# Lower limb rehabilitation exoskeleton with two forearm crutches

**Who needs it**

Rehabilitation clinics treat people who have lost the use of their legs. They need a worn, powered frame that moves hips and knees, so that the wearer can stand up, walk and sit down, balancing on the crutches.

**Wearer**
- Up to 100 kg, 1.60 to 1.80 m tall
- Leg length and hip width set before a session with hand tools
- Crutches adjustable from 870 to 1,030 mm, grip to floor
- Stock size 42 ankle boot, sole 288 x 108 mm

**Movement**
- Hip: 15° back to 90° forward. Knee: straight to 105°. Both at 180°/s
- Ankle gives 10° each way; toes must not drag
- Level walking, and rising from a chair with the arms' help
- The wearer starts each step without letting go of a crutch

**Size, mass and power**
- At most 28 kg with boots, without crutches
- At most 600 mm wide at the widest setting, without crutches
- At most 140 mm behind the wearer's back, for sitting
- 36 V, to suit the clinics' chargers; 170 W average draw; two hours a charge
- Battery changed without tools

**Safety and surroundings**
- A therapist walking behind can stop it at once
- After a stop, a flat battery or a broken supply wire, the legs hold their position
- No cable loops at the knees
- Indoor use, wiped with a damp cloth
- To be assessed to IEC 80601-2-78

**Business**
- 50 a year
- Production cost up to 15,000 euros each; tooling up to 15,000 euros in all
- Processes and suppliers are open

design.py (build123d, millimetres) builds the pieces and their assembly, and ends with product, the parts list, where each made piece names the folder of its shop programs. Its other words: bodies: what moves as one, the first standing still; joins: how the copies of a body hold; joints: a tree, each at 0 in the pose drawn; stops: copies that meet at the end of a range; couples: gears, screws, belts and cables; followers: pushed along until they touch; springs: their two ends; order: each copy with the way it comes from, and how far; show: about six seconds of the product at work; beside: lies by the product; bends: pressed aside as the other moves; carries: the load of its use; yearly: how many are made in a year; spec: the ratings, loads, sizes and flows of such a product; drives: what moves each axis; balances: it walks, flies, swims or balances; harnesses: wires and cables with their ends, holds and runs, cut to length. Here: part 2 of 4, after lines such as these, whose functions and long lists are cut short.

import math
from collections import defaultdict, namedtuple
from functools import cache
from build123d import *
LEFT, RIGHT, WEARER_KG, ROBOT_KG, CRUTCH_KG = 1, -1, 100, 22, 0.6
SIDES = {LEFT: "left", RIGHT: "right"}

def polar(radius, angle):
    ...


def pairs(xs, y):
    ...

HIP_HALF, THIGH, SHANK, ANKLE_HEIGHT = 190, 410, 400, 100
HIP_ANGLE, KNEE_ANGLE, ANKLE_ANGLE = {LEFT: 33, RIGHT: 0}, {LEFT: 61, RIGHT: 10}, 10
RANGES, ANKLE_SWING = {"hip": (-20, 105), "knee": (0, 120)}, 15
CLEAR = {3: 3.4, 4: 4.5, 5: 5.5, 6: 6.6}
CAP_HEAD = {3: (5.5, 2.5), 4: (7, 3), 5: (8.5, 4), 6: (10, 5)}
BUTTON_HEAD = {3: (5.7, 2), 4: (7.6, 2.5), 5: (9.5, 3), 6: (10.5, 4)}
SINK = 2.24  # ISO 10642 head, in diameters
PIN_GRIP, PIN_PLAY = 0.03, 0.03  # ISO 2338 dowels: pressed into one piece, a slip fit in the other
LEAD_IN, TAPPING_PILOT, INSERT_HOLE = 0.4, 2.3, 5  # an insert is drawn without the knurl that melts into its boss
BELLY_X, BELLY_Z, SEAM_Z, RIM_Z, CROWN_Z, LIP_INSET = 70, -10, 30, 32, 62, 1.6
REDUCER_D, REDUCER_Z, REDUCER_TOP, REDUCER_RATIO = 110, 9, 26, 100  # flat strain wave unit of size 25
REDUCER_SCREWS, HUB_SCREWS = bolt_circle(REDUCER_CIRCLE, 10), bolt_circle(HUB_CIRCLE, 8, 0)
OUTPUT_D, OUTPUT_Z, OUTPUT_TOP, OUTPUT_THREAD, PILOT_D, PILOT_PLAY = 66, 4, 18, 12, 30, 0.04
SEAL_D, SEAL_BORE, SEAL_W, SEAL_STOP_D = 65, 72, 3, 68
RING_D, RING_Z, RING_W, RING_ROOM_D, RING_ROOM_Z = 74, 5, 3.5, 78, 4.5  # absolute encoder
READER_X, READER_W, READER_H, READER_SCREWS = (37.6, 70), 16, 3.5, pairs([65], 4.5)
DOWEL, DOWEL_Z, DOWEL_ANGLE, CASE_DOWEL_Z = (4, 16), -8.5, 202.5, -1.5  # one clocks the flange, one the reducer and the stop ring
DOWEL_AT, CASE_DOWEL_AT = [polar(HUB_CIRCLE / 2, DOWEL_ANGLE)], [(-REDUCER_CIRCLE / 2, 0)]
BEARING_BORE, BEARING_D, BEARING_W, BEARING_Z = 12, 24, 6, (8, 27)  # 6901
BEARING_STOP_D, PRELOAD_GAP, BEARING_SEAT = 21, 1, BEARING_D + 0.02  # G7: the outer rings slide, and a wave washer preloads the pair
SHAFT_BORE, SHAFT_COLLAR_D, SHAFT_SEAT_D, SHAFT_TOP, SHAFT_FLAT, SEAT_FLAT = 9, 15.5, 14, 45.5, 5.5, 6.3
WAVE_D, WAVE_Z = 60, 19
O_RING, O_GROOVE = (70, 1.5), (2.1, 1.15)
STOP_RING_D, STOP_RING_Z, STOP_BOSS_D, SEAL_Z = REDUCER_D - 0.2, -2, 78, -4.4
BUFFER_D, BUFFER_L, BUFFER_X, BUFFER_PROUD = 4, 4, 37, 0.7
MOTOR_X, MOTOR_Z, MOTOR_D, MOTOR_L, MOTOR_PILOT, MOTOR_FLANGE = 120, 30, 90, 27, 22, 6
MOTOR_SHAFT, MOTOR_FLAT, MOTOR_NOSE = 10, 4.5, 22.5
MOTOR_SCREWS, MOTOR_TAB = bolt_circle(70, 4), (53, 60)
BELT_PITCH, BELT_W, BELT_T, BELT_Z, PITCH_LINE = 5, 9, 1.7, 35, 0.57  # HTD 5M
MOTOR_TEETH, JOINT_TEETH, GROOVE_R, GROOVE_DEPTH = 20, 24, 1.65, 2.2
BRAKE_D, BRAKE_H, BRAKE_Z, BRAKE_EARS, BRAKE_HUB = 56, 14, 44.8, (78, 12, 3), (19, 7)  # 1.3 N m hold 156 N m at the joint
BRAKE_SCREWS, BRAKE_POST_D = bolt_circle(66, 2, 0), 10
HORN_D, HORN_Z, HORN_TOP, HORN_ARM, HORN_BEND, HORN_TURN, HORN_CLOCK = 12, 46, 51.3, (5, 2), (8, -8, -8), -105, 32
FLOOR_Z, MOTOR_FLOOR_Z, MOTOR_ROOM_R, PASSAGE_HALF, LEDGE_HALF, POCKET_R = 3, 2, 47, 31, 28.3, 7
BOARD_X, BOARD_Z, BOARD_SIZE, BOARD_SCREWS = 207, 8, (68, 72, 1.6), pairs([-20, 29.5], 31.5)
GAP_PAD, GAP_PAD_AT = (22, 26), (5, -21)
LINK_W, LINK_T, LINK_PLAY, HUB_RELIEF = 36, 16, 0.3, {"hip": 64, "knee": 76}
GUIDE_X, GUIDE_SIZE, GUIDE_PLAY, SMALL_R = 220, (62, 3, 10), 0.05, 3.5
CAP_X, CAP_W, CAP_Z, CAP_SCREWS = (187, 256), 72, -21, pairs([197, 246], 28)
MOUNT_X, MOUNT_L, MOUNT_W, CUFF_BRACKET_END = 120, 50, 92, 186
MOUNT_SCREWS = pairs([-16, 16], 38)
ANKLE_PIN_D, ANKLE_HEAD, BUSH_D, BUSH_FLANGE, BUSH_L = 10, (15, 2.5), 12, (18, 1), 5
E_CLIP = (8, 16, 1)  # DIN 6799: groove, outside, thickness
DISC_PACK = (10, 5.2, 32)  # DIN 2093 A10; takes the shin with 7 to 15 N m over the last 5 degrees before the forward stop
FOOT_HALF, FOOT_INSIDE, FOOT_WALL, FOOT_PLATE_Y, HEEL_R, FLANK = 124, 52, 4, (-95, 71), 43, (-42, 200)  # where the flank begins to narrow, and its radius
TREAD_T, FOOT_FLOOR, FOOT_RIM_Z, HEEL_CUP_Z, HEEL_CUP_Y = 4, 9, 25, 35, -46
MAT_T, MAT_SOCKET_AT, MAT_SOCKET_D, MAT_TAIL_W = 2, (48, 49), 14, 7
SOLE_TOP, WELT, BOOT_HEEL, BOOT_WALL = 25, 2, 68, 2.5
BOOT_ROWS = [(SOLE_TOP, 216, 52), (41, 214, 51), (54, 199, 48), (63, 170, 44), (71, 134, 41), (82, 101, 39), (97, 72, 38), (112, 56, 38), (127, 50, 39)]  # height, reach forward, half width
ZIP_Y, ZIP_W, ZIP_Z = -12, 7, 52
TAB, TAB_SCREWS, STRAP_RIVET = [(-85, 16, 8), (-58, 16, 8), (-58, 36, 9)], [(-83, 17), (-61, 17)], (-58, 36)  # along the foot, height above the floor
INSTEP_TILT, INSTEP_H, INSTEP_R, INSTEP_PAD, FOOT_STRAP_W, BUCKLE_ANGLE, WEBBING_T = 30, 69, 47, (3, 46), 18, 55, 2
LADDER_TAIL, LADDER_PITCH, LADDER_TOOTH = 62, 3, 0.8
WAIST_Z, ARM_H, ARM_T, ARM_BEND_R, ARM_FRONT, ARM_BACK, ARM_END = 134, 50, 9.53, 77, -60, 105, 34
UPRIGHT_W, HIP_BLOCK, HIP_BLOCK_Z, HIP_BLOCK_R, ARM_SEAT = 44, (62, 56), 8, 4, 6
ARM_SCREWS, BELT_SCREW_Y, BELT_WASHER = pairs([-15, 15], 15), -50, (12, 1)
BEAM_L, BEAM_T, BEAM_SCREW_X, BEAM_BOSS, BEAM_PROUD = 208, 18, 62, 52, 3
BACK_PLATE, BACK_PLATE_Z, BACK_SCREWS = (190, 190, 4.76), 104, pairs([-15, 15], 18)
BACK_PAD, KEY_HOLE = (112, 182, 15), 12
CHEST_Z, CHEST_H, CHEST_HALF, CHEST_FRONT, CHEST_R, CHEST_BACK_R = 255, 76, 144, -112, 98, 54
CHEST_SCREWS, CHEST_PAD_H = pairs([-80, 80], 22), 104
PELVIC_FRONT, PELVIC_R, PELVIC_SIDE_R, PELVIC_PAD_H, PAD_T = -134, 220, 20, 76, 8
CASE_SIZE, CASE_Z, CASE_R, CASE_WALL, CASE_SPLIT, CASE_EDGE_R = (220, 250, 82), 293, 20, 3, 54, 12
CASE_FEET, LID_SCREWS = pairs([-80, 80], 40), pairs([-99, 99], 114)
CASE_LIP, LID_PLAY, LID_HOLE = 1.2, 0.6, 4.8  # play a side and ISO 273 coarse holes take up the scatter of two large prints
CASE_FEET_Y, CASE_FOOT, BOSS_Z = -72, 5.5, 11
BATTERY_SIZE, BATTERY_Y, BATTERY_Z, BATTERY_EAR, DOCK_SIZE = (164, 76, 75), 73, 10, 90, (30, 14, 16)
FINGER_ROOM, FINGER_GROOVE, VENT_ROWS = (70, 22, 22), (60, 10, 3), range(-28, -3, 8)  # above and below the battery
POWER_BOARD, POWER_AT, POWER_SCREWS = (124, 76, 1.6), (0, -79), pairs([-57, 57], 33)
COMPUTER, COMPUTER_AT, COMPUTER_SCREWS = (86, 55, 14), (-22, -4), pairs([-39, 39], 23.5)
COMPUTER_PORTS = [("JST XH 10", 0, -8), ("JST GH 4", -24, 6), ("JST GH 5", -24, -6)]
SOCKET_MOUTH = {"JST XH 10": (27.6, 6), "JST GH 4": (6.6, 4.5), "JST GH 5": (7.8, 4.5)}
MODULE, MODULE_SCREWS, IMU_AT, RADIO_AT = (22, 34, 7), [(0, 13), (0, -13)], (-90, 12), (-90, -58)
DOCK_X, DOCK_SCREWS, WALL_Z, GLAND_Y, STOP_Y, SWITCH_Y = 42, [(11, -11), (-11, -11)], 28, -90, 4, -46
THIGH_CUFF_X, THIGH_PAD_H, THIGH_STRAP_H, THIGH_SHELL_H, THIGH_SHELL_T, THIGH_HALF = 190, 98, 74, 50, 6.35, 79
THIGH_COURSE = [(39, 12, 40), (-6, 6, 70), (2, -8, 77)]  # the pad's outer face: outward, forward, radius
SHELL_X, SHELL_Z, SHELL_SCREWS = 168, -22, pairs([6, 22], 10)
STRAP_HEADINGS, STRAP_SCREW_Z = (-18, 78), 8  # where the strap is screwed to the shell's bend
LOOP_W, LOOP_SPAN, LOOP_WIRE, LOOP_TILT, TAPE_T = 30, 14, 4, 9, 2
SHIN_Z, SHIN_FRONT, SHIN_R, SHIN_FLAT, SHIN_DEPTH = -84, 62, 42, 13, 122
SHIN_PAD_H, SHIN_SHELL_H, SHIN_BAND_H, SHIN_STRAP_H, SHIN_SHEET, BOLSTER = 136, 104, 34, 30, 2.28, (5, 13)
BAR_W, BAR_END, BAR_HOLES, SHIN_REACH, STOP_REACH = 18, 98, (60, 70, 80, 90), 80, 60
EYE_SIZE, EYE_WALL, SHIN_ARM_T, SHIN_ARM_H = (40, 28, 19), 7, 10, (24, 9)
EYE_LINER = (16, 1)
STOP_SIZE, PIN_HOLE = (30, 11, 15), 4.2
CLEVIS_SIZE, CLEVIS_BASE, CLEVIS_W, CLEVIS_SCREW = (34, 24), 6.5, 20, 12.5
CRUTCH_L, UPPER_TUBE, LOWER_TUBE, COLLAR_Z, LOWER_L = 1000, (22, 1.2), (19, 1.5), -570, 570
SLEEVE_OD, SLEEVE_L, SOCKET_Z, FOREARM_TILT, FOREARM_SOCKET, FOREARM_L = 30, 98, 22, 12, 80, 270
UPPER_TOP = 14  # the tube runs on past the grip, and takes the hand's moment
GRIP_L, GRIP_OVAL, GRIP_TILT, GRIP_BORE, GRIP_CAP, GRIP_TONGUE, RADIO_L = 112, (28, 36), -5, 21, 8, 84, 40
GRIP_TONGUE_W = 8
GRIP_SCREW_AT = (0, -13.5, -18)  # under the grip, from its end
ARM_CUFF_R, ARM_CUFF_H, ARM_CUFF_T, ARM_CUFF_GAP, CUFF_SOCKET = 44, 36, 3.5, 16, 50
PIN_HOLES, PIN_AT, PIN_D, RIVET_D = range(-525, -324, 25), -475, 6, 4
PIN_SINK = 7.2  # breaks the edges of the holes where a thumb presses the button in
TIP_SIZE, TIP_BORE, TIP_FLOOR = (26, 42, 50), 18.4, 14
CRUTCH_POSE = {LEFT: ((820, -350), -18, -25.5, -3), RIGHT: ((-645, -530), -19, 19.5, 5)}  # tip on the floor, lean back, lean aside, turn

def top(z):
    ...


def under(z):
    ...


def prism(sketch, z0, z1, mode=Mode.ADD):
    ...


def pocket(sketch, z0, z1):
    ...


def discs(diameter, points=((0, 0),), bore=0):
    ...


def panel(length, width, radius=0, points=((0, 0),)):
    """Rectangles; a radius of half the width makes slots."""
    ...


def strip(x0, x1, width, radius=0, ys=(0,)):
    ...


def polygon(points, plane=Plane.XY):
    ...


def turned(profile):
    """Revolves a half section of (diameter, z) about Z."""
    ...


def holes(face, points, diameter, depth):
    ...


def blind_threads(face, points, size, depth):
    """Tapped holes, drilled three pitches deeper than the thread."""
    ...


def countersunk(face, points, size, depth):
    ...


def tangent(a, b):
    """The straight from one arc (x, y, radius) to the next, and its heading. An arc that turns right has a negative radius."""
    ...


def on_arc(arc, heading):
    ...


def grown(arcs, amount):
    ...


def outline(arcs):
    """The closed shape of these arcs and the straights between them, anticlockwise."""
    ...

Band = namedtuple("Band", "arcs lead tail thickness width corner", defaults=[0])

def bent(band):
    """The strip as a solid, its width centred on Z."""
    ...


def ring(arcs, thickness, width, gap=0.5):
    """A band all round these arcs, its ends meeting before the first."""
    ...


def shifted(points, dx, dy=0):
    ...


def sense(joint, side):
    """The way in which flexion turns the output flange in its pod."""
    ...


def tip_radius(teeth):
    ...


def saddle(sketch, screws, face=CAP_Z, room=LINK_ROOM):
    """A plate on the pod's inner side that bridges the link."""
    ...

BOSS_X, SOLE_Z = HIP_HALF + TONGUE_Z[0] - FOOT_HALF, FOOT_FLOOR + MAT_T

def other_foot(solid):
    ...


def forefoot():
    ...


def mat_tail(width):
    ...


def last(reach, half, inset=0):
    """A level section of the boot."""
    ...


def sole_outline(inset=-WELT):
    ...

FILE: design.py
@cache
def make_toe_pad():
    """Carries the plate's floor on under the toes, and bends with them."""
    with BuildPart() as part:
        prism(sole_outline(), 0, FOOT_FLOOR - TREAD_T)
        prism(forefoot(), 0, FOOT_FLOOR, Mode.INTERSECT)
    return part.part


@cache
def make_strap_tab():
    with BuildPart() as part:
        prism(outline(TAB), 0, WEBBING_T)
        holes(top(WEBBING_T), TAB_SCREWS + [STRAP_RIVET], RIVET_D + 0.1, WEBBING_T)
    return part.part


@cache
def make_left_boot():
    """A plain ankle boot of size 42, 279 x 99 inside, with a welt and a zip on its inner side."""
    collar, _, half = BOOT_ROWS[-1]
    with BuildPart() as zipper:
        loft([top(z) * last(reach, width, -1) for z, reach, width in BOOT_ROWS])
        prism(strip(-BOSS_X, 0, ZIP_W, 0, [ZIP_Y]), ZIP_Z, collar - 1, Mode.INTERSECT)
        prism(strip(0.5 - half, 0, ZIP_W - 2, 0, [ZIP_Y]), collar - 22, collar - 4)
    with BuildPart() as part:
        loft([top(z) * last(reach, width) for z, reach, width in BOOT_ROWS])
        add(zipper.part)
        loft([top(z - BOOT_WALL * (SOLE_TOP < z < collar)) * last(reach, width, BOOT_WALL) for z, reach, width in BOOT_ROWS], mode=Mode.SUBTRACT)
        prism(sole_outline(), SOLE_Z, SOLE_TOP)
    return part.part


@cache
def make_right_boot():
    return other_foot(make_left_boot())


@cache
def make_left_sensor_mat():
    """Lies under the boot; its tail ends in an M8 socket."""
    with BuildPart() as part:
        prism(sole_outline(0), FOOT_FLOOR, SOLE_Z)
        prism(mat_tail(MAT_TAIL_W), FOOT_FLOOR, SOLE_Z)
        prism(discs(MAT_SOCKET_D, [MAT_SOCKET_AT]), FOOT_FLOOR, HEEL_CUP_Z)
        pocket(discs(11.2, [MAT_SOCKET_AT], bore=5), HEEL_CUP_Z - 7.2, HEEL_CUP_Z)
    return part.part


@cache
def make_right_sensor_mat():
    return other_foot(make_left_sensor_mat())


# ================================================================ Belts, straps, pads and bent strips

def aim(arc, heading, way):
    """A point ahead of (1) or behind (-1) the place where the arc has this heading."""
    point = on_arc(arc, heading) + Vector(polar(100 * way, heading))
    return point.X, point.Y, 0


def between(arcs, first, final):
    """These arcs, entered at one heading and left at another."""
    return [aim(arcs[0], first, -1), *arcs, aim(arcs[-1], final, 1)]


# Round the trunk, seen from above
ARM_X, BACK_Y = HIP_HALF - LINK_T + ARM_SEAT - ARM_T, ARM_BACK - BEAM_PROUD
ARM_BEND = [(ARM_X - ARM_BEND_R, ARM_BACK - ARM_BEND_R, ARM_BEND_R + ARM_T / 2)]
CHEST_BACK = BACK_Y - BACK_PLATE[2] - WEBBING_T / 2
CHEST = [(CHEST_BACK_R - CHEST_HALF, CHEST_BACK - CHEST_BACK_R, CHEST_BACK_R), (CHEST_R - CHEST_HALF, CHEST_FRONT + CHEST_R, CHEST_R)]
CHEST += [(-x, y, r) for x, y, r in CHEST[::-1]]
BELT_X = ARM_X - WEBBING_T / 2 - PELVIC_SIDE_R
PELVIS = [(-BELT_X, ARM_FRONT, PELVIC_SIDE_R), (0, PELVIC_FRONT + PELVIC_R, PELVIC_R), (BELT_X, ARM_FRONT, PELVIC_SIDE_R)]

# Round the thigh and the shin: X outward, Y forward. The thigh strap is sewn round one bar of the loop and pulled back round the other.
_, LOOP_TO, LOOP_HEADING = tangent(*grown(THIGH_COURSE[:2], WEBBING_T + LOOP_WIRE / 2))
LOOP_AT, FOLD_R = LOOP_TO - Vector(polar(4, LOOP_HEADING)), (LOOP_WIRE + WEBBING_T) / 2
LOOP_BARS = [tuple(LOOP_AT - Vector(polar(back, LOOP_HEADING)))[:2] for back in (LOOP_SPAN, 0)]
THIGH_STRAP = grown(THIGH_COURSE, WEBBING_T / 2)
THIGH_RETURN = (*THIGH_STRAP[1][:2], -THIGH_STRAP[1][2] - WEBBING_T - TAPE_T)
SHIN = [(SHIN_FLAT, SHIN_FRONT - SHIN_R, SHIN_R), (-SHIN_FLAT, SHIN_FRONT - SHIN_R, SHIN_R)]
SHIN += [(-x, y - SHIN_DEPTH + 2 * SHIN_R, r) for x, y, r in SHIN]
SHIN_STRAP = [(x, y + SHIN_SHEET * (y < 0), r) for x, y, r in grown(SHIN[2:] + SHIN[:2], SHIN_SHEET + WEBBING_T / 2)]

# Over the instep: X outward, Y up from the straps' rivets
STRAP_X = FOOT_INSIDE + FOOT_WALL + 1.5 * WEBBING_T
INSTEP = [(way * (STRAP_X - INSTEP_R), INSTEP_H - INSTEP_R, INSTEP_R) for way in (1, -1)]

# Flaps, thigh straps and shin straps close by hook and loop tape: one half is sewn to each layer of the overlap, and the two are drawn mated
ON_WEBBING = (WEBBING_T + TAPE_T) / 2
BANDS = {
    "pelvic_arm": Band(between(ARM_BEND, 90, 180), ARM_BEND[0][1] - ARM_FRONT, ARM_BEND[0][0] - ARM_END, ARM_T, ARM_H, 4),
    "chest_belt": Band(between(CHEST[:2], 180, 0), 33, 40, WEBBING_T, CHEST_H),
    "chest_flap": Band(between(grown(CHEST[1:3], WEBBING_T + TAPE_T), -30, 55), 10, 10, WEBBING_T, CHEST_H, 3),
    "chest_tape": Band(between(grown(CHEST[1:2], ON_WEBBING), -30, 0), 2, 38, TAPE_T, CHEST_H - 1),
    "chest_pad": Band(between(grown(CHEST[2:3], -(WEBBING_T + PAD_T) / 2), 0, 90), 52, 22, PAD_T, CHEST_PAD_H, 20),
    "pelvic_belt": Band(between(PELVIS[1:], -27, 90), 3, 34, WEBBING_T, ARM_H),
    "pelvic_flap": Band(between(PELVIS[:1] + grown(PELVIS[1:2], WEBBING_T + TAPE_T), -90, 18), 34, 3, WEBBING_T, ARM_H),
    "pelvic_tape": Band(between(grown(PELVIS[1:2], ON_WEBBING), -25, 16), 2, 2, TAPE_T, ARM_H),
    "pelvic_pad": Band(grown(PELVIS, -(WEBBING_T + PAD_T) / 2), 54, 54, PAD_T, PELVIC_PAD_H, 16),
    "thigh_pad": ring(grown(THIGH_COURSE[1:] + THIGH_COURSE[:1], -PAD_T / 2), PAD_T, THIGH_PAD_H),
    "thigh_shell": Band(between(grown(THIGH_COURSE[2:], WEBBING_T + THIGH_SHELL_T / 2), -25, 90), 10, 39, THIGH_SHELL_T, THIGH_SHELL_H, 6),
    "thigh_strap": Band(between([THIGH_RETURN, (*LOOP_BARS[1], -FOLD_R), *THIGH_STRAP[1:], THIGH_STRAP[0], (*LOOP_BARS[0], -FOLD_R)], 50, LOOP_HEADING + 170),
                        3, 18, WEBBING_T, THIGH_STRAP_H),
    "thigh_tape": Band(between(grown(THIGH_STRAP[1:2], ON_WEBBING), 152, 228), 2, 2, TAPE_T, THIGH_STRAP_H),
    "shin_pad": ring(grown(SHIN[3:] + SHIN[:3], -PAD_T / 2), PAD_T, SHIN_PAD_H),
    "shin_bolster": Band(between(grown(SHIN[:2], BOLSTER[0] / 2), 100, 260), 5, 5, *BOLSTER, 4),
    "shin_shell": Band(between(grown(SHIN[:2], SHIN_SHEET / 2), 110, 250), 12, 12, SHIN_SHEET, SHIN_SHELL_H, 10),
    "shin_band": Band(between(grown(SHIN[:2], 1.5 * SHIN_SHEET), 140, 220), 5, 5, SHIN_SHEET, SHIN_BAND_H, 3),
    "shin_strap": Band(between(SHIN_STRAP + grown(SHIN_STRAP[:2], WEBBING_T + TAPE_T), -80, 60), 2, 2, WEBBING_T, SHIN_STRAP_H),
    "shin_tape": Band(between(grown(SHIN_STRAP[:2], ON_WEBBING), -70, 55), 2, 2, TAPE_T, SHIN_STRAP_H),
    "buckle_strap": Band(between(INSTEP[:1], 90, BUCKLE_ANGLE + 60), INSTEP[0][1] + 7, 6, WEBBING_T, FOOT_STRAP_W, 4),
    "ladder_strap": Band(between(INSTEP, BUCKLE_ANGLE + 90, 270), LADDER_TAIL, INSTEP[0][1] + 7, WEBBING_T, FOOT_STRAP_W, 4),
    "instep_pad": Band(between(grown(INSTEP, -(WEBBING_T + INSTEP_PAD[0]) / 2), 90, 195), 12, 12, *INSTEP_PAD, 10),
}


def band_part(name, face=None, points=(), diameter=CLEAR[4]):
    with BuildPart() as part:
        add(bent(BANDS[name]))
        if face:
            holes(face, points, diameter, BANDS[name].thickness)
    return part.part


@cache
def make_tape(where):
    return band_part(f"{where}_tape")


@cache
def make_chest_belt():
    """One half; the flap closes the two in front."""
    return band_part("chest_belt", Plane.XZ.offset(WEBBING_T / 2 - CHEST_BACK), CHEST_SCREWS[:2])


@cache
def make_chest_flap():
    return band_part("chest_flap")


@cache
def make_chest_pad():
    return band_part("chest_pad")


@cache
def make_pelvic_belt():
    return band_part("pelvic_belt", Plane.YZ.offset(ARM_X), pairs([BELT_SCREW_Y], ARM_SCREWS[0][1]))


@cache
def make_pelvic_flap():
    return band_part("pelvic_flap", Plane.YZ.offset(WEBBING_T - ARM_X), pairs([BELT_SCREW_Y], ARM_SCREWS[0][1]))


@cache
def make_pelvic_pad():
    return band_part("pelvic_pad")


@cache
def make_thigh_pad():
    return band_part("thigh_pad")


def strap_seat(heading, lift=0):
    """A plane on the thigh strap's hollow side within the shell: X along the thigh, Z toward it."""
    return Plane(on_arc(THIGH_COURSE[2], heading), x_dir=(0, 0, 1), z_dir=polar(1, heading + 90)).offset(lift)


def strap_screws(middle):
    return [(middle + way * STRAP_SCREW_Z, 0) for way in (1, -1)]


STRAP_HOLES = strap_screws(SHELL_X - THIGH_CUFF_X) + strap_screws(THIGH_CUFF_X - SHELL_X)


@cache
def make_thigh_shell():
    """Reaches behind the thigh and lifts it from the chair; four screws through the strap draw the thigh back."""
    with BuildPart() as part:
        add(bent(BANDS["thigh_shell"]))
        countersunk(Plane((THIGH_HALF + WEBBING_T, 0, 0), x_dir=(0, 1, 0), z_dir=(-1, 0, 0)), SHELL_SCREWS, 5, THIGH_SHELL_T)
        for heading in STRAP_HEADINGS:
            holes(strap_seat(heading), strap_screws(0), 4, 2 * THIGH_SHELL_T)
    return part.part


@cache
def make_thigh_strap():
    """Pierced for either leg."""
    with BuildPart() as part:
        add(bent(BANDS["thigh_strap"]))
        for heading in STRAP_HEADINGS:
            holes(strap_seat(heading, 1), STRAP_HOLES, CLEAR[4], 2 * WEBBING_T)
    return part.part


@cache
def make_shin_pad():
    return band_part("shin_pad")


@cache
def make_shin_bolster():
    return band_part("shin_bolster")


@cache
def make_shin_shell():
    return band_part("shin_shell", Plane.XZ.offset(-SHIN_FRONT), pairs([0], CLEVIS_SCREW))


@cache
def make_shin_band():
    return band_part("shin_band", Plane.XZ.offset(-SHIN_FRONT - SHIN_SHEET), pairs([0], CLEVIS_SCREW))


@cache
def make_shin_strap():
    return band_part("shin_strap")


@cache
def make_buckle_strap():
    return band_part("buckle_strap", Plane.YZ.offset(STRAP_X + WEBBING_T / 2), [(0, 0)], RIVET_D + 0.1)


BUCKLE_SEAT = Plane(on_arc(INSTEP[0], BUCKLE_ANGLE + 90), x_dir=polar(1, BUCKLE_ANGLE - 90), z_dir=polar(1, BUCKLE_ANGLE))


@cache
def make_ladder_strap():
    """Moulded, with the saw teeth in which the buckle's pawl catches."""
    face = WEBBING_T / 2
    with BuildPart() as part:
        add(band_part("ladder_strap", Plane.YZ.offset(face - STRAP_X), [(0, 0)], RIVET_D + 0.1))
        for x in range(1, LADDER_TAIL - 12, LADDER_PITCH):
            tooth = polygon([(x, face), (x + LADDER_PITCH - 0.5, face - LADDER_TOOTH), (x + LADDER_PITCH - 0.5, face)], Plane.XZ)
            extrude(BUCKLE_SEAT * tooth, amount=FOOT_STRAP_W / 2 - 2, both=True, mode=Mode.SUBTRACT)
    return part.part


@cache
def make_instep_pad():
    return band_part("instep_pad")


# ================================================================ Shin bracket

BAR_Z = (CAP_Z + BELLY_Z) / 2


@cache
def make_shin_bracket():
    """Its bar points forward; turned end for end it serves the other leg."""
    with BuildSketch() as plan:
        RectangleRounded(MOUNT_L, MOUNT_W, 8)
        add(panel(BAR_W, BAR_END, 2, [(0, -BAR_END / 2)]))
        fillet([v for v in plan.vertices() if abs(v.Y + MOUNT_W / 2) < 0.01 and abs(v.X) < BAR_W / 2 + 0.01], SMALL_R)
    with BuildPart() as part:
        add(saddle(plan.sketch, MOUNT_SCREWS))
        holes(Plane.YZ.offset(BAR_W / 2), [(-y, BAR_Z) for y in BAR_HOLES], PIN_HOLE, BAR_W)
    return part.part


def fork(size, bridge=0, liner=0):
    """Straddles the bracket's bar; a thumb screw passes through one prong and the bar into the other. A bridge closes it to an eye."""
    height, width, depth = size
    with BuildPart() as part:
        prism(panel(height, width), BELLY_Z - depth, BELLY_Z + bridge)
        pocket(panel(BAR_W + 0.2, width), CAP_Z - liner - 0.1, BELLY_Z + liner + 0.1)
        holes(Plane.YZ.offset(height / 2), [(0, BAR_Z)], 4, height / 2)
        holes(Plane.YZ, [(0, BAR_Z)], CLEAR[4], height / 2)
    return part.part


@cache
def make_shin_stop():
    return fork(STOP_SIZE)


@cache
def make_shin_arm():
    """Its eye, relieved in the corners and lined with PTFE, passes the shin's moment to the bar; the thumb screw is only sheared."""
    root, tip = SHIN_ARM_H
    corners = [(way * (BAR_W / 2 - 2.3), z) for way in (1, -1) for z in (CAP_Z - EYE_LINER[1] + 2.3, BELLY_Z + EYE_LINER[1] - 2.3)]
    half = [(root / 2, BELLY_Z - EYE_SIZE[2]), (tip / 2, SHIN_Z + 12), (tip / 2, SHIN_Z - 6)]
    with BuildPart() as part:
        add(fork(EYE_SIZE, EYE_WALL, EYE_LINER[1]))
        extrude(Plane.XZ * discs(2 * SMALL_R, corners), amount=EYE_SIZE[1], both=True, mode=Mode.SUBTRACT)
        extrude(polygon(half + [(-x, z) for x, z in half[::-1]], Plane.XZ), amount=SHIN_ARM_T / 2, both=True)
        fillet([e for e in part.edges().filter_by(Axis.Y) if abs(abs(e.center().X) - root / 2) < 0.01], SMALL_R)
        holes(Plane.YZ.offset(tip / 2), [(0, SHIN_Z)], PIN_HOLE, tip)
    return part.part


CLEVIS_Y = SHIN_FRONT + 2 * SHIN_SHEET


@cache
def make_shin_clevis():
    """Z is forward from the band."""
    pin = SHIN_REACH - CLEVIS_Y
    with BuildPart() as part:
        prism(panel(*CLEVIS_SIZE, 5), 0, CLEVIS_BASE)
        prism(panel(CLEVIS_W, 15, 2), 0, pin + 6)
        pocket(panel(SHIN_ARM_H[1] + 0.1, CLEVIS_SIZE[1]), CLEVIS_BASE, pin + 6)
        holes(Plane.YZ.offset(CLEVIS_W / 2), [(0, pin)], 4, CLEVIS_W / 2)
        holes(Plane.YZ, [(0, pin)], CLEAR[4], CLEVIS_W / 2)
        holes(under(0), [(CLEVIS_SCREW, 0), (-CLEVIS_SCREW, 0)], 4, CLEVIS_BASE)
    return part.part


# ================================================================ Pelvic frame and back unit

@cache
def make_pelvic_arm():
    inside = Plane((ARM_X, 0, 0), x_dir=(0, 1, 0), z_dir=(-1, 0, 0))
    with BuildPart() as part:
        add(bent(BANDS["pelvic_arm"]))
        countersunk(inside, ARM_SCREWS, 6, ARM_T)
        holes(Plane.XZ.offset(-ARM_BACK), shifted(ARM_SCREWS, BEAM_SCREW_X), 6, ARM_T)
        holes(inside, pairs([BELT_SCREW_Y], ARM_SCREWS[0][1]), 4, ARM_T)
    return part.part


@cache
def make_cross_beam():
    """Z is forward from the seats of the arms. Their screws go in from behind, below the back unit; a second row of holes widens the frame."""
    back, face = ARM_SEAT - BEAM_T, ARM_T + BEAM_PROUD
    rows = [(way * (BEAM_SCREW_X + x + wider), y) for x, y in ARM_SCREWS for wider in (0, 15) for way in (1, -1)]
    with BuildPart() as part:
        prism(panel(BEAM_L, HIP_BLOCK[0], 4), back, ARM_SEAT)
        pocket(panel(BEAM_L, ARM_H + 0.4), 0, ARM_SEAT)
        pocket(panel(BEAM_BOSS + 28, HIP_BLOCK[0]), 0, ARM_SEAT)
        prism(panel(BEAM_BOSS, HIP_BLOCK[0]), 0, face)
        pocket(panel(60, 15, 7.5, [(65, 0), (-65, 0)]), back, face)
        pocket(panel(40, 20, POCKET_R), back, face)
        countersunk(under(back), rows, 6, -back)
        blind_threads(top(face), BACK_SCREWS, 6, 12)
    return part.part


BACK_MID = BACK_PLATE_Z + BACK_PLATE[1] / 2


@cache
def make_back_plate():
    """X across, Y up from the hip axis."""
    width, height, t = BACK_PLATE
    corners = [(BEAM_BOSS / 2, BACK_PLATE_Z + 18, 18), (width / 2 - 18, BACK_MID - 20, 18), (width / 2 - 18, BACK_PLATE_Z + height - 18, 18)]
    with BuildPart() as part:
        prism(outline(corners + [(-x, y, r) for x, y, r in corners[::-1]]), 0, t)
        pocket(panel(84, 76, 12, [(0, BACK_MID + 32)]), 0, t)
        holes(top(t), shifted(BACK_SCREWS, 0, WAIST_Z), CLEAR[6], t)
        holes(top(t), shifted(CHEST_SCREWS, 0, CHEST_Z) + shifted(CASE_FEET, 0, CASE_Z + CASE_FEET_Y), 4, t)
    return part.part


@cache
def make_back_pad():
    width, height, t = BACK_PAD
    with BuildPart() as part:
        prism(panel(width, height, 24, [(0, BACK_MID - 4)]), 0, t)
        holes(top(t), shifted(BACK_SCREWS, 0, WAIST_Z), KEY_HOLE, t)
    return part.part


def case_outline(inset=0):
    return panel(CASE_SIZE[0] - 2 * inset, CASE_SIZE[1] - 2 * inset, CASE_R - inset)


def case_wall(side):
    return Plane((side * CASE_SIZE[0] / 2, 0, WALL_Z), x_dir=(0, 1, 0), z_dir=(side, 0, 0))


def battery_outline(margin=0):
    return panel(BATTERY_SIZE[0] + 2 * margin, BATTERY_SIZE[1] + 2 * margin, 6 + margin, [(0, BATTERY_Y)])


DOCK_Y = BATTERY_Y - BATTERY_SIZE[1] / 2
BACK_BOARDS = {"Power board": (POWER_AT, POWER_SCREWS), "Computer": (COMPUTER_AT, COMPUTER_SCREWS), "Inertial sensor": (IMU_AT, MODULE_SCREWS),
               "Radio": (RADIO_AT, MODULE_SCREWS), "Battery dock": ((DOCK_X, DOCK_Y), DOCK_SCREWS)}
BOARD_BOSSES = [boss for place, screws in BACK_BOARDS.values() for boss in shifted(screws, *place)]
BATTERY_SCREWS = [(way * BATTERY_EAR, BATTERY_Y) for way in (1, -1)]


@cache
def make_back_housing():
    with BuildPart() as part:
        prism(case_outline(), 0, CASE_SPLIT)
        prism(case_outline(CASE_WALL - CASE_LIP), CASE_SPLIT, CASE_SPLIT + 2)
        pocket(case_outline(CASE_WALL), CASE_WALL, CASE_SIZE[2])
        # Battery tray with its rails, and the notch of the dock
        prism(battery_outline(CASE_WALL), CASE_WALL, CASE_SPLIT)
        pocket(battery_outline(0.5), CASE_WALL, CASE_SPLIT)
        prism(panel(CASE_WALL, BATTERY_SIZE[1] + 2, 0, [(x, BATTERY_Y) for x in (-68, 0, 68)]), CASE_WALL, BATTERY_Z)
        pocket(panel(DOCK_SIZE[0] + 1, DOCK_SIZE[1], 0, [(DOCK_X, DOCK_Y)]), CASE_WALL, CASE_SPLIT)
        prism(discs(7, BOARD_BOSSES), CASE_WALL, BOSS_Z)
        prism(discs(12, shifted(CASE_FEET, 0, CASE_FEET_Y)), CASE_WALL, CASE_FOOT)
        prism(discs(11, LID_SCREWS), CASE_WALL, CASE_SPLIT)
        holes(top(BOSS_Z), BOARD_BOSSES, TAPPING_PILOT, 9)
        holes(top(CASE_FOOT), shifted(CASE_FEET, 0, CASE_FEET_Y), CLEAR[4], CASE_FOOT)
        holes(top(CASE_SPLIT), LID_SCREWS, INSERT_HOLE, 12)
        holes(top(1.5), shifted(CHEST_SCREWS, 0, CHEST_Z - CASE_Z), 5, 1.5)  # room for the tips of the chest belt's screws
        for side in (1, -1):
            holes(case_wall(side), [(GLAND_Y, 0)], 16.3, CASE_WALL)  # a hip cable comes out with its gland and plugs on
        holes(case_wall(1), [(STOP_Y, 0)], 22.3, CASE_WALL)  # IEC 60947-5-1 hole
        extrude(case_wall(1) * panel(19.2, 12.9, 0, [(SWITCH_Y, 0)]), amount=-CASE_WALL, mode=Mode.SUBTRACT)
        extrude(Plane.XZ.offset(CASE_SIZE[1] / 2) * panel(3, 24, 1, [(x, WALL_Z) for x in range(-40, 41, 10)]), amount=-CASE_WALL, mode=Mode.SUBTRACT)
    return part.part


@cache
def make_back_lid():
    depth, (width, reach, sunk) = CASE_SIZE[2], FINGER_ROOM
    span = BATTERY_SIZE[1] + 2 * reach
    with BuildPart() as room:
        prism(case_outline(CASE_WALL), CASE_SPLIT, depth - CASE_WALL)
        fillet(room.edges().group_by(Axis.Z)[-1], CASE_EDGE_R - CASE_WALL)
        pocket(discs(11, LID_SCREWS), CASE_SPLIT, depth)
        pocket(discs(11, BATTERY_SCREWS), depth - 11, depth)
        pocket(panel(width + 2 * CASE_WALL, span + 2 * CASE_WALL, 8 + CASE_WALL, [(0, BATTERY_Y)]), depth - sunk - CASE_WALL, depth)
    with BuildPart() as rebate:
        prism(case_outline(CASE_WALL - CASE_LIP - LID_PLAY), CASE_SPLIT, CASE_SPLIT + 2.3)
        pocket(case_outline(CASE_WALL + 0.3), CASE_SPLIT, depth)
    with BuildPart() as part:
        prism(case_outline(), CASE_SPLIT, depth)
        fillet(part.edges().group_by(Axis.Z)[-1], CASE_EDGE_R)
        add(room.part, mode=Mode.SUBTRACT)
        add(rebate.part, mode=Mode.SUBTRACT)
        pocket(battery_outline(0.5), CASE_SPLIT, depth)
        pocket(panel(width, span, 8, [(0, BATTERY_Y)]), depth - sunk, depth)  # room for fingers and thumb
        pocket(panel(70, 3, 1.5, [(0, y) for y in VENT_ROWS]), CASE_SPLIT, depth)
        holes(top(depth), LID_SCREWS, LID_HOLE, depth - CASE_SPLIT)
        holes(top(depth), LID_SCREWS, 8, depth - CASE_SPLIT - 8)
        holes(top(depth), BATTERY_SCREWS, INSERT_HOLE, 11)
    return part.part


# ================================================================ Crutch

FOREARM, GRIP = Rot(-FOREARM_TILT, 0, 0), Rot(90 - GRIP_TILT, 0, 0)
GRIP_SCREW = Pos(GRIP_SCREW_AT) * Rot(90, 0, 0)
CRUTCH_RIVETS = [Pos(0, 0, -SLEEVE_L / 2), FOREARM * Pos(0, 0, FOREARM_SOCKET - 25), FOREARM * Pos(0, 0, FOREARM_L - 33)]


def cross_holes(places, diameter=RIVET_D):
    for place in places:
        holes(place * Location(Plane.YZ.offset(SLEEVE_OD)), [(0, 0)], diameter, 2 * SLEEVE_OD)


def tube(size, z0, z1):
    prism(discs(size[0], bore=size[0] - 2 * size[1]), z0, z1)


@cache
def make_upper_tube():
    mouths = [Plane((way * UPPER_TUBE[0] / 2, 0, z), z_dir=(way, 0, 0)) for z in PIN_HOLES for way in (1, -1)]
    with BuildPart() as part:
        tube(UPPER_TUBE, COLLAR_Z, UPPER_TOP)
        cross_holes(CRUTCH_RIVETS[:1])
        cross_holes([Pos(0, 0, z) for z in PIN_HOLES], PIN_D + 0.1)
        with Locations(*mouths):
            Cone(PIN_SINK / 2 - 1, PIN_SINK / 2 + 1, 2, mode=Mode.SUBTRACT)
    return part.part


@cache
def make_lower_tube():
    with BuildPart() as part:
        tube(LOWER_TUBE, TIP_FLOOR - CRUTCH_L, TIP_FLOOR - CRUTCH_L + LOWER_L)
        cross_holes([Pos(0, 0, PIN_AT)], PIN_D + 0.1)
    return part.part


@cache
def make_forearm_tube():
    with BuildPart() as part:
        tube(UPPER_TUBE, SOCKET_Z, FOREARM_L)
        cross_holes([FOREARM.inverse() * place for place in CRUTCH_RIVETS[1:]])
    return part.part


def grip_section():
    with BuildSketch() as sketch:
        Ellipse(GRIP_OVAL[0] / 2, GRIP_OVAL[1] / 2)
    return sketch.sketch


@cache
def make_crutch_handle():
    socket = UPPER_TUBE[0] + 0.2
    with BuildPart() as part:
        turned([(0, -SLEEVE_L), (SLEEVE_OD - 3, -SLEEVE_L), (SLEEVE_OD, 12 - SLEEVE_L), (SLEEVE_OD, -12), (0, -12)])
        extrude(FOREARM * Pos(0, 0, 12) * discs(SLEEVE_OD), amount=FOREARM_SOCKET - 12)
        Sphere(GRIP_OVAL[1] / 2 + 2, rotation=(0, 0, 90))
        extrude(GRIP * grip_section(), amount=GRIP_L)
        holes(under(-SLEEVE_L), [(0, 0)], socket, SLEEVE_L + UPPER_TOP)
        holes(FOREARM * Pos(0, 0, FOREARM_SOCKET), [(0, 0)], socket, FOREARM_SOCKET - SOCKET_Z)
        holes(GRIP * Pos(0, 0, GRIP_L), [(0, 0)], GRIP_BORE, GRIP_TONGUE + 1)
        for diameter, depth in (6.2, 6), (TAPPING_PILOT, 12):  # the screw pins the cap, and stays in the grip when backed out
            holes(GRIP * Pos(0, 0, GRIP_L) * GRIP_SCREW * Pos(0, 0, 6), [(0, 0)], diameter, depth)
        cross_holes(CRUTCH_RIVETS[:2])
    return part.part


@cache
def make_grip_cap():
    """Holds the button, and the radio on a tongue that reaches into the grip; one screw frees it for a new cell."""
    with BuildPart() as part:
        prism(grip_section(), 0, GRIP_CAP)
        fillet(part.edges().group_by(Axis.Z)[-1], 4)
        prism(discs(GRIP_BORE - 0.4), -GRIP_TONGUE, 0)
        pocket(panel(GRIP_BORE, GRIP_BORE, 0, [(0, GRIP_BORE / 2 - 8.2)]), -GRIP_TONGUE, -8)
        pocket(panel(GRIP_BORE, GRIP_BORE, 0, [(way * (GRIP_BORE + GRIP_TONGUE_W) / 2, 0) for way in (1, -1)]), -GRIP_TONGUE, -8)
        pocket(discs(16.2), -8, GRIP_CAP - 3)
        extrude(GRIP_SCREW * Pos(0, 0, -5) * discs(7), amount=-5.5)
        holes(GRIP_SCREW, [(0, 0)], TAPPING_PILOT, 11)
        holes(top(GRIP_CAP), [(0, 0)], 12.2, GRIP_CAP)
    return part.part

@cache
def make_forearm_cuff():
    outer, foot = ARM_CUFF_R + ARM_CUFF_T, FOREARM_L - CUFF_SOCKET
    centre, low = -ARM_CUFF_R - SLEEVE_OD / 2, FOREARM_L - 4
    with BuildPart() as part:
        prism(discs(2 * outer, [(0, centre)]), low, low + ARM_CUFF_H)
        prism(panel(ARM_CUFF_GAP + 2 * ARM_CUFF_T + 2, 14, 2, [(0, centre - outer)]), low, low + ARM_CUFF_H)
        prism(panel(SLEEVE_OD - 5, 20, 0, [(0, -10)]), low, low + ARM_CUFF_H - 10)
        prism(discs(SLEEVE_OD), foot, low + ARM_CUFF_H - 10)
        pocket(discs(2 * ARM_CUFF_R, [(0, centre - 0.1)]), low, low + ARM_CUFF_H)
        pocket(panel(ARM_CUFF_GAP, outer, 0, [(0, centre - outer)]), low, low + ARM_CUFF_H)
        holes(under(foot), [(0, 0)], UPPER_TUBE[0] + 0.2, CUFF_SOCKET)
        cross_holes([FOREARM.inverse() * CRUTCH_RIVETS[2]])
    return part.part


@cache
def make_crutch_collar():
    upper, lower = UPPER_TUBE[0] + 0.2, LOWER_TUBE[0] + 0.3
    with BuildPart() as part:
        turned([(lower, -8), (24, -8), (28, -4), (28, 12), (26, 14), (upper, 14), (upper, 0), (lower, 0)])
    return part.part


# ================================================================ Bought parts

def round_part(profile):
    with BuildPart() as part:
        turned(profile)
    return part.part


def plain_ring(outside, bore, z0, z1):
    return round_part([(bore, z0), (outside, z0), (outside, z1), (bore, z1)])


def screw(size, length, head, key):
    """head: its outline as (diameter, z), from the shank up."""
    crown = head[-1][1]
    with BuildPart() as part:
        turned([(0, -length), (0.78 * size, -length), (size, 0.11 * size - length), *head, (0, crown)])
        if key:
            with BuildSketch(top(crown)):
                RegularPolygon(key / 2, 6, major_radius=False)
            extrude(amount=-0.35 * size, mode=Mode.SUBTRACT)
    return part.part


@cache
def make_cap_screw(size, length):
    head, key = CAP_HEAD[size]
    return screw(size, length, [(size, 0), (head, 0), (head, 0.9 * size), (0.9 * head, size)], key)


@cache
def make_button_screw(size, length):
    head, key = BUTTON_HEAD[size]
    return screw(size, length, [(size, 0), (head, 0), (head, 0.08 * size), (0.9 * head, 0.22 * size), (1.25 * key, 0.55 * size)], key)


@cache
def make_flat_screw(size, length):
    return screw(size, length, [(size, (1 - SINK) * size / 2), (SINK * size, 0)], BUTTON_HEAD[size][1])


@cache
def make_set_screw(size, length):
    return screw(size, length, [(size, 0)], size / 2)


@cache
def make_thumb_screw(size, length):
    return screw(size, length, [(size, 0), (7, 0), (7, 4), (11, 6), (11, 12), (8, 14)], 0)


@cache
def make_tapping_screw():
    return round_part([(0, -9.5), (0.6, -9.5), (2.9, -7.2), (2.9, 0), (5.5, 0), (5.5, 1.4), (3.6, 2.4), (0, 2.4)])


@cache
def make_belt_washer():
    return plain_ring(BELT_WASHER[0], 4.3, 0, BELT_WASHER[1])


@cache
def make_insert():
    return plain_ring(5, 4, -8, 0)


@cache
def make_rivet(grip):
    return round_part([(0, 2.4), (4.5, 1.6), (7, 0), (RIVET_D, 0), (RIVET_D, -grip), (7, -grip), (4.5, -grip - 1.6), (0, -grip - 2.4)])


@cache
def make_reducer_case():
    with BuildPart() as part:
        prism(discs(REDUCER_D - 0.02, bore=WAVE_D + 1), REDUCER_Z, REDUCER_TOP)
        chamfer(part.edges().group_by(Axis.Z)[0].sort_by(SortBy.LENGTH)[-1], 2 * LEAD_IN)
        pocket(discs(DOWEL[0] - PIN_GRIP, CASE_DOWEL_AT), REDUCER_Z, REDUCER_Z + 7)
        pocket(discs(OUTPUT_D + 0.1), REDUCER_Z, OUTPUT_TOP + 0.1)
        pocket(discs(sum(O_RING) + O_GROOVE[0], bore=sum(O_RING) - O_GROOVE[0]), REDUCER_TOP - O_GROOVE[1], REDUCER_TOP)
        holes(top(REDUCER_TOP), REDUCER_SCREWS, CLEAR[5], REDUCER_TOP - REDUCER_Z)
    return part.part


@cache
def make_reducer_output():
    with BuildPart() as part:
        prism(discs(OUTPUT_D, bore=PILOT_D), OUTPUT_Z, OUTPUT_TOP)
        holes(under(OUTPUT_Z), HUB_SCREWS, 6, OUTPUT_THREAD)
        pocket(discs(DOWEL[0] + PIN_PLAY, DOWEL_AT), OUTPUT_Z, OUTPUT_Z + 5)
    return part.part


@cache
def make_wave_generator():
    with BuildPart() as part:
        prism(discs(WAVE_D, bore=SHAFT_SEAT_D), WAVE_Z, REDUCER_TOP - 1)
        prism(discs(SHAFT_COLLAR_D, bore=SHAFT_SEAT_D), WAVE_Z, BEARING_Z[1])
        prism(strip(-SHAFT_SEAT_D, -SEAT_FLAT - 0.02, SHAFT_SEAT_D), WAVE_Z, REDUCER_TOP - 1)
    return part.part


@cache
def make_o_ring():
    with BuildPart() as part:
        Torus(sum(O_RING) / 2, O_RING[1] / 2)
    return part.part


@cache
def make_lip_seal():
    return plain_ring(SEAL_BORE + 0.25, SEAL_D, SEAL_Z, SEAL_Z + SEAL_W)


@cache
def make_magnet_ring():
    return plain_ring(RING_D, OUTPUT_D + 0.05, RING_Z, RING_Z + RING_W)


@cache
def make_encoder_head():
    with BuildPart() as part:
        prism(strip(*READER_X, READER_W, 1), RING_ROOM_Z, RING_ROOM_Z + READER_H)
        holes(under(RING_ROOM_Z), READER_SCREWS, CLEAR[3], READER_H)
    return part.part


def ball_track(land, crest, width):
    """The row of balls is drawn as a ridge of the inner ring"""
    return [(land, (BEARING_W - width) / 2), (crest, (BEARING_W - width) / 2), (crest, (BEARING_W + width) / 2), (land, (BEARING_W + width) / 2)]


@cache
def make_bearing_inner():
    return round_part([(BEARING_BORE, 0), (15.8, 0), *ball_track(15.8, 18, 2), (15.8, BEARING_W), (BEARING_BORE, BEARING_W)])


@cache
def make_bearing_outer():
    return round_part([(BEARING_D, 0), (16.4, 0), *ball_track(16.4, 18.2, 2.1), (16.4, BEARING_W), (BEARING_D, BEARING_W)])


@cache
def make_wave_washer():
    return plain_ring(BEARING_D - 0.4, 18, 0, PRELOAD_GAP)


@cache
def make_pin(d, length):
    return round_part([(0, 0), (d - 1.2, 0), (d, 0.6), (d, length - 0.6), (d - 1.2, length), (0, length)])


@cache
def make_stop_buffer():
    return make_pin(BUFFER_D + 0.1, BUFFER_L)


@cache
def make_motor_stator():
    with BuildPart() as part:
        prism(discs(MOTOR_D), -MOTOR_FLANGE, 0)
        prism(discs(MOTOR_D - 12), 4 - MOTOR_L, 0)
        prism(discs(MOTOR_PILOT - PILOT_PLAY), 0, 2)
        prism(strip(0, *MOTOR_TAB, 3), -4, 0)
        holes(top(2), [(0, 0)], MOTOR_SHAFT + 0.05, MOTOR_L)
        holes(top(0), MOTOR_SCREWS, 4, MOTOR_FLANGE - 0.5)
    return part.part


@cache
def make_motor_rotor():
    shaft, nose, rim = MOTOR_SHAFT - 0.02, MOTOR_NOSE, -MOTOR_FLANGE - 0.5
    with BuildPart() as part:
        turned([(0, -MOTOR_L), (MOTOR_D - 2, -MOTOR_L), (MOTOR_D, 1 - MOTOR_L), (MOTOR_D, rim), (MOTOR_D - 11, rim), (MOTOR_D - 11, 3 - MOTOR_L),
                (shaft, 3 - MOTOR_L), (shaft, nose), (0, nose)])
        pocket(strip(-MOTOR_SHAFT, -MOTOR_FLAT, MOTOR_SHAFT), 5, nose)
    return part.part


@cache
def make_brake_body():
    """Its springs clamp the disc on the hub whenever the coil has no current."""
    length, width, t = BRAKE_EARS
    with BuildPart() as part:
        prism(discs(BRAKE_D), 0, BRAKE_H)
        prism(panel(length, width, width / 2), 0, t)
        pocket(discs(BRAKE_HUB[0] + 0.6), 0, BRAKE_HUB[1] + 1.5)
        holes(top(t), BRAKE_SCREWS, CLEAR[4], t)
    return part.part


@cache
def make_brake_hub():
    diameter, length = BRAKE_HUB
    with BuildPart() as part:
        prism(discs(diameter, bore=MOTOR_SHAFT), 0.5, 0.5 + length)
        prism(strip(-MOTOR_SHAFT / 2 - 1, -MOTOR_FLAT - 0.02, MOTOR_SHAFT), 0.5, 0.5 + length)  # bears on the shaft's flat
    return part.part


@cache
def make_toothed_belt():
    """Drawn without its teeth"""
    wheels = [(0, 0, tip_radius(JOINT_TEETH)), (MOTOR_X, 0, tip_radius(MOTOR_TEETH))]
    with BuildPart() as part:
        prism(outline(grown(wheels, BELT_T)), BELT_Z, BELT_Z + BELT_W)
        pocket(outline(wheels), BELT_Z, BELT_Z + BELT_W)
    return part.part


@cache
def make_thermal_pad():
    with BuildPart() as part:
        prism(panel(*GAP_PAD), FLOOR_Z, BOARD_Z)
    return part.part


@cache
def make_ankle_bush():
    flange, t = BUSH_FLANGE
    return round_part([(ANKLE_PIN_D + 0.04, t), (flange, t), (flange, 0), (BUSH_D + 0.06, 0), (BUSH_D + 0.06, t - BUSH_L), (ANKLE_PIN_D + 0.04, t - BUSH_L)])


@cache
def make_disc_springs():
    return plain_ring(*DISC_PACK[:2], 0, DISC_PACK[2])


@cache
def make_eye_liner():
    with BuildPart() as part:
        Box(EYE_LINER[0], EYE_SIZE[1], EYE_LINER[1])
    return part.part


@cache
def make_e_clip():
    groove, outside, t = E_CLIP
    with BuildPart() as part:
        prism(discs(outside, bore=groove), 0, t)
        pocket(strip(0, outside, 0.86 * groove), 0, t)
    return part.part


@cache
def make_strap_loop():
    """A wire frame with a cross bar for the strap's sewn end; the free end turns round the side at the origin."""
    height = THIGH_STRAP_H + 8
    with BuildPart() as frame:
        sweep(Plane.XZ * discs(LOOP_WIRE), strip(-LOOP_W, 0, height, 3.5).wire())
    with BuildPart() as part:
        add(Rot(0, LOOP_TILT, 0) * frame.part)
        extrude(Plane.XZ * discs(LOOP_WIRE, [(-LOOP_SPAN, 0)]), amount=height / 2, both=True)
    return part.part


@cache
def make_ratchet_buckle():
    """X along the ladder strap, Z away from the foot."""
    with BuildPart() as part:
        prism(strip(-4, 28, FOOT_STRAP_W + 4, 2), -1, 8)
        prism(strip(8, 20, FOOT_STRAP_W + 4), -5, 0)
        pocket(strip(-4, 28, FOOT_STRAP_W), -5, WEBBING_T / 2)
        pocket(panel(3, FOOT_STRAP_W, 0, [(3, 0), (17, 0)]), 4, 8)
        extrude(polygon([(6, 8), (14, 8), (20, 12), (18, 13)], Plane.XZ), amount=FOOT_STRAP_W / 2 - 1, both=True)
    return part.part


@cache
def make_battery():
    face, (width, height, sunk) = BATTERY_Z + BATTERY_SIZE[2], FINGER_GROOVE
    with BuildPart() as part:
        prism(battery_outline(), BATTERY_Z, face)
        prism(panel(2 * BATTERY_EAR + 14, 22, 6, [(0, BATTERY_Y)]), CASE_SIZE[2], face)
        pocket(panel(DOCK_SIZE[0] + 0.4, DOCK_SIZE[1] + 0.4, 0, [(DOCK_X, DOCK_Y)]), BATTERY_Z, BOSS_Z + DOCK_SIZE[2])
        pocket(panel(width, 2 * sunk, 0, shifted(pairs([0], BATTERY_SIZE[1] / 2), 0, BATTERY_Y)), face - 6 - height, face - 6)
        holes(top(face), BATTERY_SCREWS, CLEAR[4], face - CASE_SIZE[2])
    return part.part


@cache
def make_battery_dock():
    with BuildPart() as part:
        prism(panel(*DOCK_SIZE[:2]), 0, DOCK_SIZE[2])
        prism(panel(DOCK_SIZE[0], 10, 0, [(0, DOCK_SCREWS[0][1] + 1)]), 0, 1.6)
        holes(top(1.6), DOCK_SCREWS, 3.2, 1.6)
    return part.part


def module(size, screws, ports):
    """A bought circuit board with the block of its parts and its sockets."""
    length, width, height = size
    with BuildPart() as part:
        prism(panel(length, width, 3), 0, 1.6)
        prism(panel(0.75 * length, 0.5 * width), 0, height)
        holes(top(1.6), screws, 3.2, 1.6)
        for plug, x, y in ports:
            pocket(panel(*SOCKET_MOUTH[plug], 0, [(x, y)]), height - 5.2, height)
    return part.part


@cache
def make_computer():
    return module(COMPUTER, COMPUTER_SCREWS, COMPUTER_PORTS)


@cache
def make_sensor_module(plug):
    return module(MODULE, MODULE_SCREWS, [(plug, 0, 0)])


@cache
def make_stop_button():
    return round_part([(0, -30), (20, -30), (20, -14), (22, -14), (22, 0), (29, 0), (29, 4), (18, 5), (18, 13), (38, 14), (38, 20), (28, 24), (0, 25)])


@cache
def make_stop_button_nut():
    return plain_ring(29, 22, -5, 0)


@cache
def make_power_switch():
    with BuildPart() as part:
        prism(panel(21, 15), 0, 2)
        prism(panel(19, 12.7), -11, 0)
        prism(panel(0.8, 4.8, 0, [(3.5, 0), (-3.5, 0)]), -17, -11)
        extrude(polygon([(-8, 2), (8, 2), (8, 5), (-8, 3)], Plane.XZ), amount=5, both=True)
    return part.part


@cache
def make_cable_gland():
    return round_part([(6, -8), (16, -8), (16, 0), (21.5, 0), (21.5, 3.5), (15.2, 3.5), (15.2, 5.5), (21.2, 5.5), (21.2, 19), (15.2, 25), (6, 25)])


@cache
def make_gland_nut():
    with BuildPart() as part:
        with BuildSketch():
            RegularPolygon(12, 6, major_radius=False)
            Circle(8, mode=Mode.SUBTRACT)
        extrude(amount=8)
    return part.part


@cache
def make_grip_button():
    return round_part([(0, -16), (10, -16), (10, -10), (12, -10), (12, 0), (14, 0), (14, 1.5), (11, 2), (11, 5), (9, 6), (0, 6)])


@cache
def make_grip_button_nut():
    return plain_ring(15.5, 12, -2.5, 0)


@cache
def make_crutch_radio():
    with BuildPart() as part:
        prism(panel(12, 14, 0, [(0, -1.2)]), -GRIP_TONGUE, RADIO_L - GRIP_TONGUE)
    return part.part


@cache
def make_spring_pin():
    """A V of spring strip with a drawn button on each leg."""
    seat, tip, t = LOWER_TUBE[0] / 2 - LOWER_TUBE[1] - 0.9, UPPER_TUBE[0] / 2 + 3, 0.5
    with BuildPart() as part:
        extrude(polygon([(0, -40), (1.5, -39), (seat, -5), (seat, 5), (seat - t, 5), (seat - t, -5), (1.5 - t, -38.7), (0, t - 40)], Plane.XZ), amount=3.6, both=True)
        extrude(Plane.YZ.offset(seat) * discs(PIN_D), amount=tip - seat)
        extrude(Plane.YZ * discs(PIN_D - 2 * t), amount=tip - t, mode=Mode.SUBTRACT)
        mirror(about=Plane.YZ)
    return part.part


@cache
def make_crutch_tip():
    neck, foot, height = TIP_SIZE
    return round_part([(0, 0), (foot - 8, 0), (foot, 4), (foot, 12), (foot - 7, 17), (neck + 3, height - 4), (neck, height), (TIP_BORE, height),
                       (TIP_BORE, TIP_FLOOR), (0, TIP_FLOOR)])


# ================================================================ Places of the copies, in their order of assembly

HIP_HEIGHT = ANKLE_HEIGHT + polar(THIGH, HIP_ANGLE[RIGHT])[0] + polar(SHANK, HIP_ANGLE[RIGHT] - KNEE_ANGLE[RIGHT])[0]
OUT, IN, DOWN, UP, ACROSS = (0, 0, 1), (0, 0, -1), (1, 0, 0), (-1, 0, 0), (0, 1, 0)
FLIP = Rot(180, 0, 0)


def facing(origin, z_dir, x_dir=None):
    return Location(Plane(origin, x_dir=x_dir, z_dir=z_dir))


PELVIS_FRAME = Pos(0, 0, HIP_HEIGHT)
BACK_FRAME = facing((0, BACK_Y, HIP_HEIGHT + CASE_Z), (0, 1, 0), (-1, 0, 0))
HIP_BASE = {s: facing((s * HIP_HALF, 0, HIP_HEIGHT), (s, 0, 0), (0, 0, -1)) for s in SIDES}
POD_FRAME = {("hip", s): HIP_BASE[s] * Rot(0, 0, -s * HIP_ANGLE[s]) for s in SIDES}
KNEE_BASE = {s: POD_FRAME["hip", s] * Pos(THIGH, 0, 0) for s in SIDES}
POD_FRAME |= {("knee", s): KNEE_BASE[s] * Rot(0, 0, s * KNEE_ANGLE[s]) for s in SIDES}
ANKLE_BASE = {s: POD_FRAME["knee", s] * Pos(SHANK, 0, 0) for s in SIDES}
UPRIGHT_FRAME = {s: ANKLE_BASE[s] * Rot(0, 0, -s * ANKLE_ANGLE) for s in SIDES}
FOOT_FRAME = {s: UPRIGHT_FRAME[s] * facing((ANKLE_HEIGHT, 0, FOOT_HALF - HIP_HALF), UP, (0, 0, s)) for s in SIDES}
CRUTCH_FRAME = {s: Pos(*tip, TIP_SIZE[1] / 2 * math.sin(math.radians(math.hypot(back, aside))) - 2) * Rot(back, aside, turn) * Pos(0, 0, CRUTCH_L)
                for s, (tip, back, aside, turn) in CRUTCH_POSE.items()}

PLACES, BODIES = defaultdict(list), defaultdict(list, pelvis=[])
JOINS, JOINTS, COUPLES, DRIVES, FOLLOWERS, SPRINGS, STOPS, BENDS, CRUTCHES = [], [], [], [], [], [], [], [], []


def point(frame, *local):
    return list((frame * Pos(*local)).position)


def way(frame, local):
    return list((frame * Pos(*local)).position - frame.position)


class Bench:
    """Places copies in one frame and on one body, and keeps the steps in which they are put."""

    def __init__(self, frame, body, steps=None):
        self.frame, self.body, self.steps = frame, body, [] if steps is None else steps

    def place(self, piece, places=(Pos(),), body=None):
        first = len(PLACES[piece]) + 1
        PLACES[piece] += [self.frame * place for place in places]
        names = [f"{piece}-{first + k}" for k in range(len(places))]
        BODIES[body or self.body] += names
        return names

    def step(self, names, side=None, travel=40, **words):
        self.steps.append({"put": names, **({"from": way(self.frame, side), "travel": travel} if side else {}), **words})

    def put(self, piece, side=None, places=(Pos(),), travel=40, body=None, join=None, **words):
        names = self.place(piece, places, body)
        self.step(names, side, travel, **words)
        if join:
            JOINS.extend([name, *join] for name in names)
        return names[0] if len(names) == 1 else names

    def aside(self, frame=Pos()):
        return Bench(self.frame * frame, self.body)

    def take(self, name, bench, side=None, travel=60):
        self.steps.append({"group": name, "steps": bench.steps})
        self.step(["@" + name], side, travel)


def at(points, z, turn=Pos()):
    return [Pos(x, y, z) * turn for x, y in points]


def hinge(name, on, moves, frame, axis, **words):
    JOINTS.append({"name": name, "type": "hinge", "on": on, "moves": moves, "at": list(frame.position), "axis": axis, **words})


def leg_pose(side, flexion):
    drawn = {"hip": HIP_ANGLE[side], "knee": KNEE_ANGLE[side], "ankle": ANKLE_ANGLE}
    return {f"{SIDES[side]} {joint}": angle - drawn[joint] for joint, angle in zip(drawn, flexion)}


def drawn_flexion(joint, side):
    return (HIP_ANGLE if joint == "hip" else KNEE_ANGLE)[side]


def horn_angle(joint, side):
    return HORN_CLOCK + sense(joint, side) * (drawn_flexion(joint, side) - sum(RANGES[joint]) / 2)
